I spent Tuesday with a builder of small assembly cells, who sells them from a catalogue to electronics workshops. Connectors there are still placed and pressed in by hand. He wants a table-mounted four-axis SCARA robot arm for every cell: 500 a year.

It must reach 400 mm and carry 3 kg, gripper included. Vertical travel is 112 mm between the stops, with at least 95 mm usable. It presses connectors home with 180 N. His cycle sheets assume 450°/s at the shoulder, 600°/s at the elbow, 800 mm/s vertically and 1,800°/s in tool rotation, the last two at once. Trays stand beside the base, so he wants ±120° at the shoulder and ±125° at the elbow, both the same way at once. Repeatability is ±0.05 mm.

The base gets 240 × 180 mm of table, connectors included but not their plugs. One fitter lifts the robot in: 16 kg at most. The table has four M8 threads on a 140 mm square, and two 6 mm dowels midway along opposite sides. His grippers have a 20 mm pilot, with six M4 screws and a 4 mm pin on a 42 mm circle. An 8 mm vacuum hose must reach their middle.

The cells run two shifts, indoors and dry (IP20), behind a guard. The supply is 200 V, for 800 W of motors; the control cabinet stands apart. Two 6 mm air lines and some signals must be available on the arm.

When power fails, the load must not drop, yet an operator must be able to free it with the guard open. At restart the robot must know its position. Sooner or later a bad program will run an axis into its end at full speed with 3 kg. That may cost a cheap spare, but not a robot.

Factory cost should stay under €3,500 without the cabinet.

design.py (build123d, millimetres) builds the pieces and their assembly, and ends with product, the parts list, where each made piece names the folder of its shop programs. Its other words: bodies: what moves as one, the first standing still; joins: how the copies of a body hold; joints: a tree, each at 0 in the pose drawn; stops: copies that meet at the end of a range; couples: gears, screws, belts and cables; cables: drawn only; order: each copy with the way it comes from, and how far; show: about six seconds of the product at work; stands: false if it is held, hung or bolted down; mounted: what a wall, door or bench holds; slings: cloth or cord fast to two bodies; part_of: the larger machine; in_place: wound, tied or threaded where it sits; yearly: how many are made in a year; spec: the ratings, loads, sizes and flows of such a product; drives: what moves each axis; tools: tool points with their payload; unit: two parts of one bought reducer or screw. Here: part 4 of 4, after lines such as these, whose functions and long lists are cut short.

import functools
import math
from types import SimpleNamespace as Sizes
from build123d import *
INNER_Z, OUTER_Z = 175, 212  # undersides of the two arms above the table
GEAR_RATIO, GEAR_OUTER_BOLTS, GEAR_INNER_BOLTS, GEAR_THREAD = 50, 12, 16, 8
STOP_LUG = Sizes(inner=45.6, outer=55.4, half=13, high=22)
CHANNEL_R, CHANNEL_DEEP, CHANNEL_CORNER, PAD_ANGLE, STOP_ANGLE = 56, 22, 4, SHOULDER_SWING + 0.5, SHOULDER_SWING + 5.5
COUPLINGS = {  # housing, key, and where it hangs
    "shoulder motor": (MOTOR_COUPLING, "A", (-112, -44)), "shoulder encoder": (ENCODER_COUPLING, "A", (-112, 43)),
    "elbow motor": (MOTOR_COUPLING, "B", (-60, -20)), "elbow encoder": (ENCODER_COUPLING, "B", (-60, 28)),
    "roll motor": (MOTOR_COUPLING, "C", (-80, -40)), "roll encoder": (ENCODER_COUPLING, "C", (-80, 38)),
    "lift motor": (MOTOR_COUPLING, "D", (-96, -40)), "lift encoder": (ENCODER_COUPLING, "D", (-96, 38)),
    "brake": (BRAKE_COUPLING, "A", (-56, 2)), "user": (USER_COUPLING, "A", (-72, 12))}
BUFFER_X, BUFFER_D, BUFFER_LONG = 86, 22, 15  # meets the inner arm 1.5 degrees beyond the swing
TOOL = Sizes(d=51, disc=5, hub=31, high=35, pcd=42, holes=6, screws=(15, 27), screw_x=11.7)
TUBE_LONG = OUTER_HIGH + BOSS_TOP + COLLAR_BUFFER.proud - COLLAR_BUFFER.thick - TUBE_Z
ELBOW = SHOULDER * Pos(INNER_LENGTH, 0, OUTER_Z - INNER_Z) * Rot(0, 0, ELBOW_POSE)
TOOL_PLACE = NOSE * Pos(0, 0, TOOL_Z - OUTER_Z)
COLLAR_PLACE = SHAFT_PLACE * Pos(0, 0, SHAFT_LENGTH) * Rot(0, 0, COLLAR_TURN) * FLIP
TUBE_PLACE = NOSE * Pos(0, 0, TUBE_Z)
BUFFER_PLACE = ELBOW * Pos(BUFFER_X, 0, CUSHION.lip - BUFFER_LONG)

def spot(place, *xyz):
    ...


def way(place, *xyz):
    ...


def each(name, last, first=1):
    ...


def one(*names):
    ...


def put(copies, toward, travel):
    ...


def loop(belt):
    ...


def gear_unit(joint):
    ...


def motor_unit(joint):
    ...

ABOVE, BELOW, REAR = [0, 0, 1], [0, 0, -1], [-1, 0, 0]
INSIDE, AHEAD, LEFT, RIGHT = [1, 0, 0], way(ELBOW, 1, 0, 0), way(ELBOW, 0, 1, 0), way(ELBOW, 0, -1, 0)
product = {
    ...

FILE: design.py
    "order": [
        # The shoulder motor's two leads are plugged in on the bench, and go down into the base with it.
        {"group": "shoulder motor", "steps": [{"put": motor_unit("Shoulder")}, put(["Key-1"], [1, 0, 0], 10), put(["Shoulder motor seal-1"], ABOVE, 35)]},
        # Each gear's two O-rings are stretched into its greased grooves before it is fitted.
        {"group": "shoulder gear", "steps": [{"put": gear_unit("Shoulder")}, put(["Shoulder input seal-1"], BELOW, 15), put(["Shoulder output seal-1"], ABOVE, 10)]},
        {"group": "elbow gear", "steps": [{"put": gear_unit("Elbow")}, put(["Elbow input seal-1"], ABOVE, 15), put(["Elbow output seal-1"], BELOW, 10)]},
        {"group": "shoulder drive", "steps": [
            {"put": ["Shoulder adapter-1"]}, put(["@shoulder gear"], ABOVE, 45),
            put(each("Shoulder gear screw", GEAR_INNER_BOLTS), BELOW, 30), put(["@shoulder motor"], BELOW, 40), put(each("Shoulder motor screw", 4), BELOW, 120),
            put(["Generator washer-1"], ABOVE, 30), put(["Generator screw-1"], ABOVE, 40)]},
        {"group": "elbow motor", "steps": [{"put": motor_unit("Elbow")}, put(["Key-2"], AHEAD, 10)]},
        # The pinion is pressed on while the bare shaft stands on the anvil.
        {"group": "idler shaft", "steps": [{"put": ["Idler shaft-1"]}, put(["Idler pinion-1"], ABOVE, 35)]},
        {"group": "idler", "steps": [
            {"put": ["Idler block-1"]}, put(one("Bearing inner ring", "Bearing outer ring"), ABOVE, 15), put(["@idler shaft"], ABOVE, 30),
            put(["Bearing inner ring-2", "Bearing outer ring-2"], BELOW, 15), put(["Idler washer-1"], BELOW, 10), put(["Idler screw-1"], BELOW, 15),
            put(["Idler key-1"], AHEAD, 15)]},
        # Its set screws are started on the bench, and tightened from the side once it is on the shaft.
        {"group": "idler pulley", "steps": [{"put": ["Idler pulley-1"]}, put(["Set screw-5"], AHEAD, 35), put(["Set screw-6"], RIGHT, 35)]},
        {"group": "roll motor", "steps": [
            {"put": ["Motor plate-1"]}, put(motor_unit("Roll"), ABOVE, 35), put(each("Small motor screw", 4), ABOVE, 80), put(["Roll pulley-1"], BELOW, 25),
            put(["Set screw-3"], AHEAD, 25), put(["Set screw-4"], RIGHT, 40), loop("Roll belt-1")]},
        {"group": "lift motor", "steps": [
            {"put": ["Lift plate-1"]}, put(motor_unit("Lift") + ["Lift brake-1"], ABOVE, 35), put(each("Small motor screw", 8, 5), ABOVE, 115), put(["Lift key-1"], AHEAD, 25),
            put(["Lift pulley-1"], BELOW, 25), put(["Set screw-1"], AHEAD, 25), put(["Set screw-2"], LEFT, 40)]},
        {"group": "screw", "steps": [
            {"put": one("Spline shaft", "Screw nut", "Screw nut bearing")}, put(["Screw pulley-1"], BELOW, 200), put(["Screw pulley flange-1"], BELOW, 200), put(each("Screw pulley screw", 6), BELOW, 200),
            put(["Nut housing-1"], BELOW, 220), put(["Stop tube-1"], ABOVE, 180), put(each("Tube screw", 6), ABOVE, 200), put(["Collar buffer-1"], ABOVE, 65), loop("Lift belt-1")]},
        {"group": "right leg", "steps": [
            {"put": ["Bracket leg-1"]}, put(each("Large clinch nut", 2), LEFT, 15), put(each("Small clinch nut", 2), BELOW, 10), put(["Earth stud-2"], RIGHT, 15)]},
        {"group": "left leg", "steps": [{"put": ["Bracket leg-2"]}, put(each("Large clinch nut", 4, 3), RIGHT, 15), put(each("Small clinch nut", 4, 3), BELOW, 10)]},
        {"group": "clamp bracket", "steps": [{"put": ["Clamp bracket-1"]}, put(each("Large clinch nut", 10, 9), RIGHT, 10)]},
        {"group": "buffer", "steps": [{"put": ["Buffer pin-1"]}, put(["Elbow buffer-1"], ABOVE, 40)]},
        {"group": "inner arm", "steps": [{"put": ["Inner arm-1"]}, put(each("Stop pad", 2), BELOW, 30), put(each("Pad screw", 2), BELOW, 35)]},
        {"group": "top panel", "steps": [
            {"put": ["Top panel-1"]}, put(each("Large clinch nut", 8, 5), BELOW, 60), put(each("Standoff", 8, 5), way(ELBOW, -1, 0, 0), 15), put(["Brake board-1"], AHEAD, 120), put(each("Board screw", 8, 5), AHEAD, 120),
            put(["Conduit fitting-2"], ABOVE, 20), put(["@clamp bracket"], BELOW, 60), put(["Conduit locknut-1"], BELOW, 60), put(each("Air fitting", 4, 3) + each("Release ring", 4, 3), ABOVE, 55),
            put(each("Air fitting nut", 4, 3), BELOW, 60), put(["User socket-2", "Brake button-1"], ABOVE, 55), put(each("Panel nut", 3, 2), BELOW, 60),
            # While the panel is on the bench, the harness is drawn through fitting and conduit, base end first, and clamped.
            {"put": ["Conduit-1"], "in_place": "threaded"}, put(["Harness saddle-2"], BELOW, 50), {"put": ["Harness-1"], "in_place": "threaded"},
            put(["Harness clamp-2"], LEFT, 50), put(each("Harness screw", 4, 3), LEFT, 70)]},
        {"group": "outer arm", "steps": [
            {"put": ["Outer arm-1"]}, put(["Housing dowel-1"], ABOVE, 30), put(["@elbow gear"], BELOW, 50), put(each("Elbow gear screw", GEAR_INNER_BOLTS), ABOVE, 40),
            put(["Elbow adapter-1"], ABOVE, 25), put(["@elbow motor"], ABOVE, 50), put(each("Elbow motor screw", 4), ABOVE, 105),
            put(["Generator washer-2"], BELOW, 30), put(["Generator screw-2"], BELOW, 40), put(["Shaft bumper-1"], BELOW, 40),
            put(["Buffer cushion-1"], ABOVE, 40), put(["@buffer"], BELOW, 50), put(["Buffer washer-1"], ABOVE, 20), put(["Buffer screw-1"], ABOVE, 30),
            put(one("Spline nut", "Spline nut bearing"), ABOVE, 60), put(each("Nut screw", 6), ABOVE, 30), put(["Spline pulley-1"], ABOVE, 25),
            put(["@idler"], ABOVE, 55), put(each("Block washer", 2), BELOW, 40), put(each("Block screw", 2), BELOW, 55), loop("Spline belt-1"),
            # The belt doesn't pass over the spline pulley's flange, which therefore follows it.
            put(["Spline pulley flange-1"], ABOVE, 20), put(each("Spline pulley screw", 6), ABOVE, 30), put(["@idler pulley"], ABOVE, 25),
            put(each("Roll post", 2) + each("Lift post", 2), ABOVE, 50), put(["@roll motor"], ABOVE, 75),
            put(["Plate washer-1", "Plate washer-3"], RIGHT, 25), put(["Plate washer-2", "Plate washer-4"], LEFT, 25), put(each("Roll plate screw", 4), ABOVE, 125),
            put(["@screw"], ABOVE, 230), put(each("Housing screw", 4), BELOW, 50),
            put(["@lift motor"], ABOVE, 90), put(each("Plate washer", 8, 5), ABOVE, 110), put(each("Lift plate screw", 4), ABOVE, 175),
            *[{"put": [leg], "path": [[0, 0, 16], [60 * v for v in side]]} for leg, side in (("@right leg", RIGHT), ("@left leg", LEFT))],
            put(each("Leg screw", 2), RIGHT, 20), put(each("Leg screw", 4, 3), LEFT, 20),
            {"put": ["@top panel"], "path": [[-32 * v for v in AHEAD], [0, 0, 70]]}, put(each("Top panel screw", 4), ABOVE, 45),
            # Every lead is plugged in while the arm is open.
            *[{"put": [copy], "path": [[9 * v for v in LEFT], [0, 0, -28], [30 * v for v in RIGHT]]} for copy in ("Earth lug-3", "Earth nut-2")],
            # The conduit's other end is still free: it is passed through the hatch, and the cover slides down along it.
            put(["Cover-1"], ABOVE, 280), put(each("Cover washer", 4), ABOVE, 10), put(each("Cover top screw", 4), ABOVE, 15),
            put(each("Cover side screw", 2), RIGHT, 15), put(each("Cover side screw", 4, 3), LEFT, 15),
            put(["Stop collar-1"], ABOVE, 15), put(["Collar set screw-1"], way(COLLAR_PLACE, -1, 0, 0), 20), put(["Clamp screw-3"], way(COLLAR_PLACE, 0, -1, 0), 30)]},
        {"put": ["Base-1"]}, put(["Table washer-1"], ABOVE, 10), put(["Table bolt-1"], ABOVE, 25),
        put(each("Bonding washer", 2), ABOVE, 10), put(each("Bonding nut", 2), ABOVE, 10), put(each("Bonding screw", 2), ABOVE, 25), put(one("Conduit fitting", "Adapter dowel"), ABOVE, 30),
        put(["@shoulder drive"], ABOVE, 135), put(each("Adapter screw", 6), ABOVE, 50),
        put(["@inner arm"], ABOVE, 40), put(each("Shoulder output screw", GEAR_OUTER_BOLTS), ABOVE, 25), put(["Shoulder cap-1"], ABOVE, 10), put(each("Cap screw", 3), ABOVE, 15),
        put(["Harness saddle-1"], REAR, 70),
        # The outer arm brings the harness with it, whose plugs go one by one through the base's fitting before the conduit is clipped in.
        put(["@outer arm"], ABOVE, 140), put(each("Elbow output screw", GEAR_OUTER_BOLTS), BELOW, 25), put(["Elbow cap-1"], BELOW, 10), put(each("Cap screw", 6, 4), BELOW, 15),
        put(["Tool flange-1"], BELOW, 35), put(["Flange set screw-1"], way(TOOL_PLACE, -1, 0, 0), 25), put(each("Clamp screw", 2), RIGHT, 35),
        put(["Harness clamp-1"], REAR, 50), put(each("Harness screw", 2), REAR, 80),
        {"group": "rear panel", "steps": [
            {"put": ["Rear panel-1"]}, put(each("Standoff", 4) + ["Earth stud-1", "Small clinch nut-13"], REAR, 15), put(each("Small clinch nut", 12, 5), INSIDE, 10),
            put(one("Power socket", "Encoder socket"), REAR, 25), put(each("Socket screw", 8), REAR, 25),
            put(each("Air fitting", 2) + each("Release ring", 2) + ["User socket-1"], REAR, 25), put(each("Air fitting nut", 2) + ["Panel nut-1"], INSIDE, 25),
            put(["Battery board-1"], INSIDE, 20), put(each("Board screw", 4), INSIDE, 20),
            put(["Earth lug-1"], INSIDE, 20), put(["Earth lug-2"], INSIDE, 20), put(["Earth nut-1"], INSIDE, 20),
            put(["Cell clip-1"], INSIDE, 20), put(["Encoder cell-1"], ABOVE, 50), put(["Clip screw-1"], INSIDE, 25)]},
        # The panel lies on the table behind the base while its earth lead, the plugs and the air tubes are joined at the window; then their loops are laid in.
        put(each("Earth lug", 5, 4), REAR, 75), put(each("Earth washer", 2), REAR, 75), put(each("Earth screw", 2), REAR, 80),
        *[{"put": one(f"{name.capitalize()} lead plug", f"{name.capitalize()} lead socket"), "path": [[-115 - x, 0, 0], [0, -y / 2, 0], [-45, 0, 0]]}
          for name, (_, _, (x, y)) in sorted(COUPLINGS.items(), key=lambda item: -item[1][2][0])],
        put(["@rear panel"], REAR, 30), put(each("Rear panel screw", 6), REAR, 25)],
    "show": [
        {"move": {"lift": 60}, "seconds": 0.5},
        {"move": {"shoulder": -55, "elbow": 75, "roll": -60}, "seconds": 1},
        {"move": {"lift": -40}, "seconds": 0.5},
        {"move": {"lift": 60}, "seconds": 0.5},
        {"move": {"shoulder": 45, "elbow": -70, "roll": 180}, "seconds": 1.5},
        {"move": {"lift": -40}, "seconds": 0.5},
        {"move": {"lift": 60}, "seconds": 0.5},
        {"move": {"shoulder": 0, "elbow": 0, "roll": 0, "lift": 0}, "seconds": 1}],
    "stands": False,
    "mounted": ["Base-1"],
    "part_of": "assembly cell",
    "spec": {
        "grams": 14000,
        "volts": 200, "watts": 800, "ip": 20,
        "loads": [
            {"on": "Tool flange-1", "newtons": 180, "way": [0, 0, 1]},
            # The quill runs into its lower stop at full speed and thrust with 3 kg: 6 J, taken in 3 mm of the buffer.
            {"on": "Stop tube-1", "newtons": 4000, "way": [0, 0, -1], "at": spot(TUBE_PLACE, 0, 0, TUBE_LONG)},
            # The same upward: 5.2 J, taken in 3 mm of the bumper.
            {"on": "Tool flange-1", "newtons": 4000, "way": [0, 0, -1], "at": spot(TOOL_PLACE, 0, 0, TOOL.high)},
            # Shoulder and elbow run into their stops at full speed with 3 kg.
            {"on": "Shoulder adapter-1", "newtons": 19000, "way": [0, 1, 0], "at": [-(STOP_LUG.inner + STOP_LUG.outer) / 2, -STOP_LUG.half, INNER_Z + CHANNEL_DEEP / 2]},
            {"on": "Buffer pin-1", "newtons": 3200, "way": LEFT, "at": spot(BUFFER_PLACE, 0, 0, BUFFER_LONG / 3)}]},
}
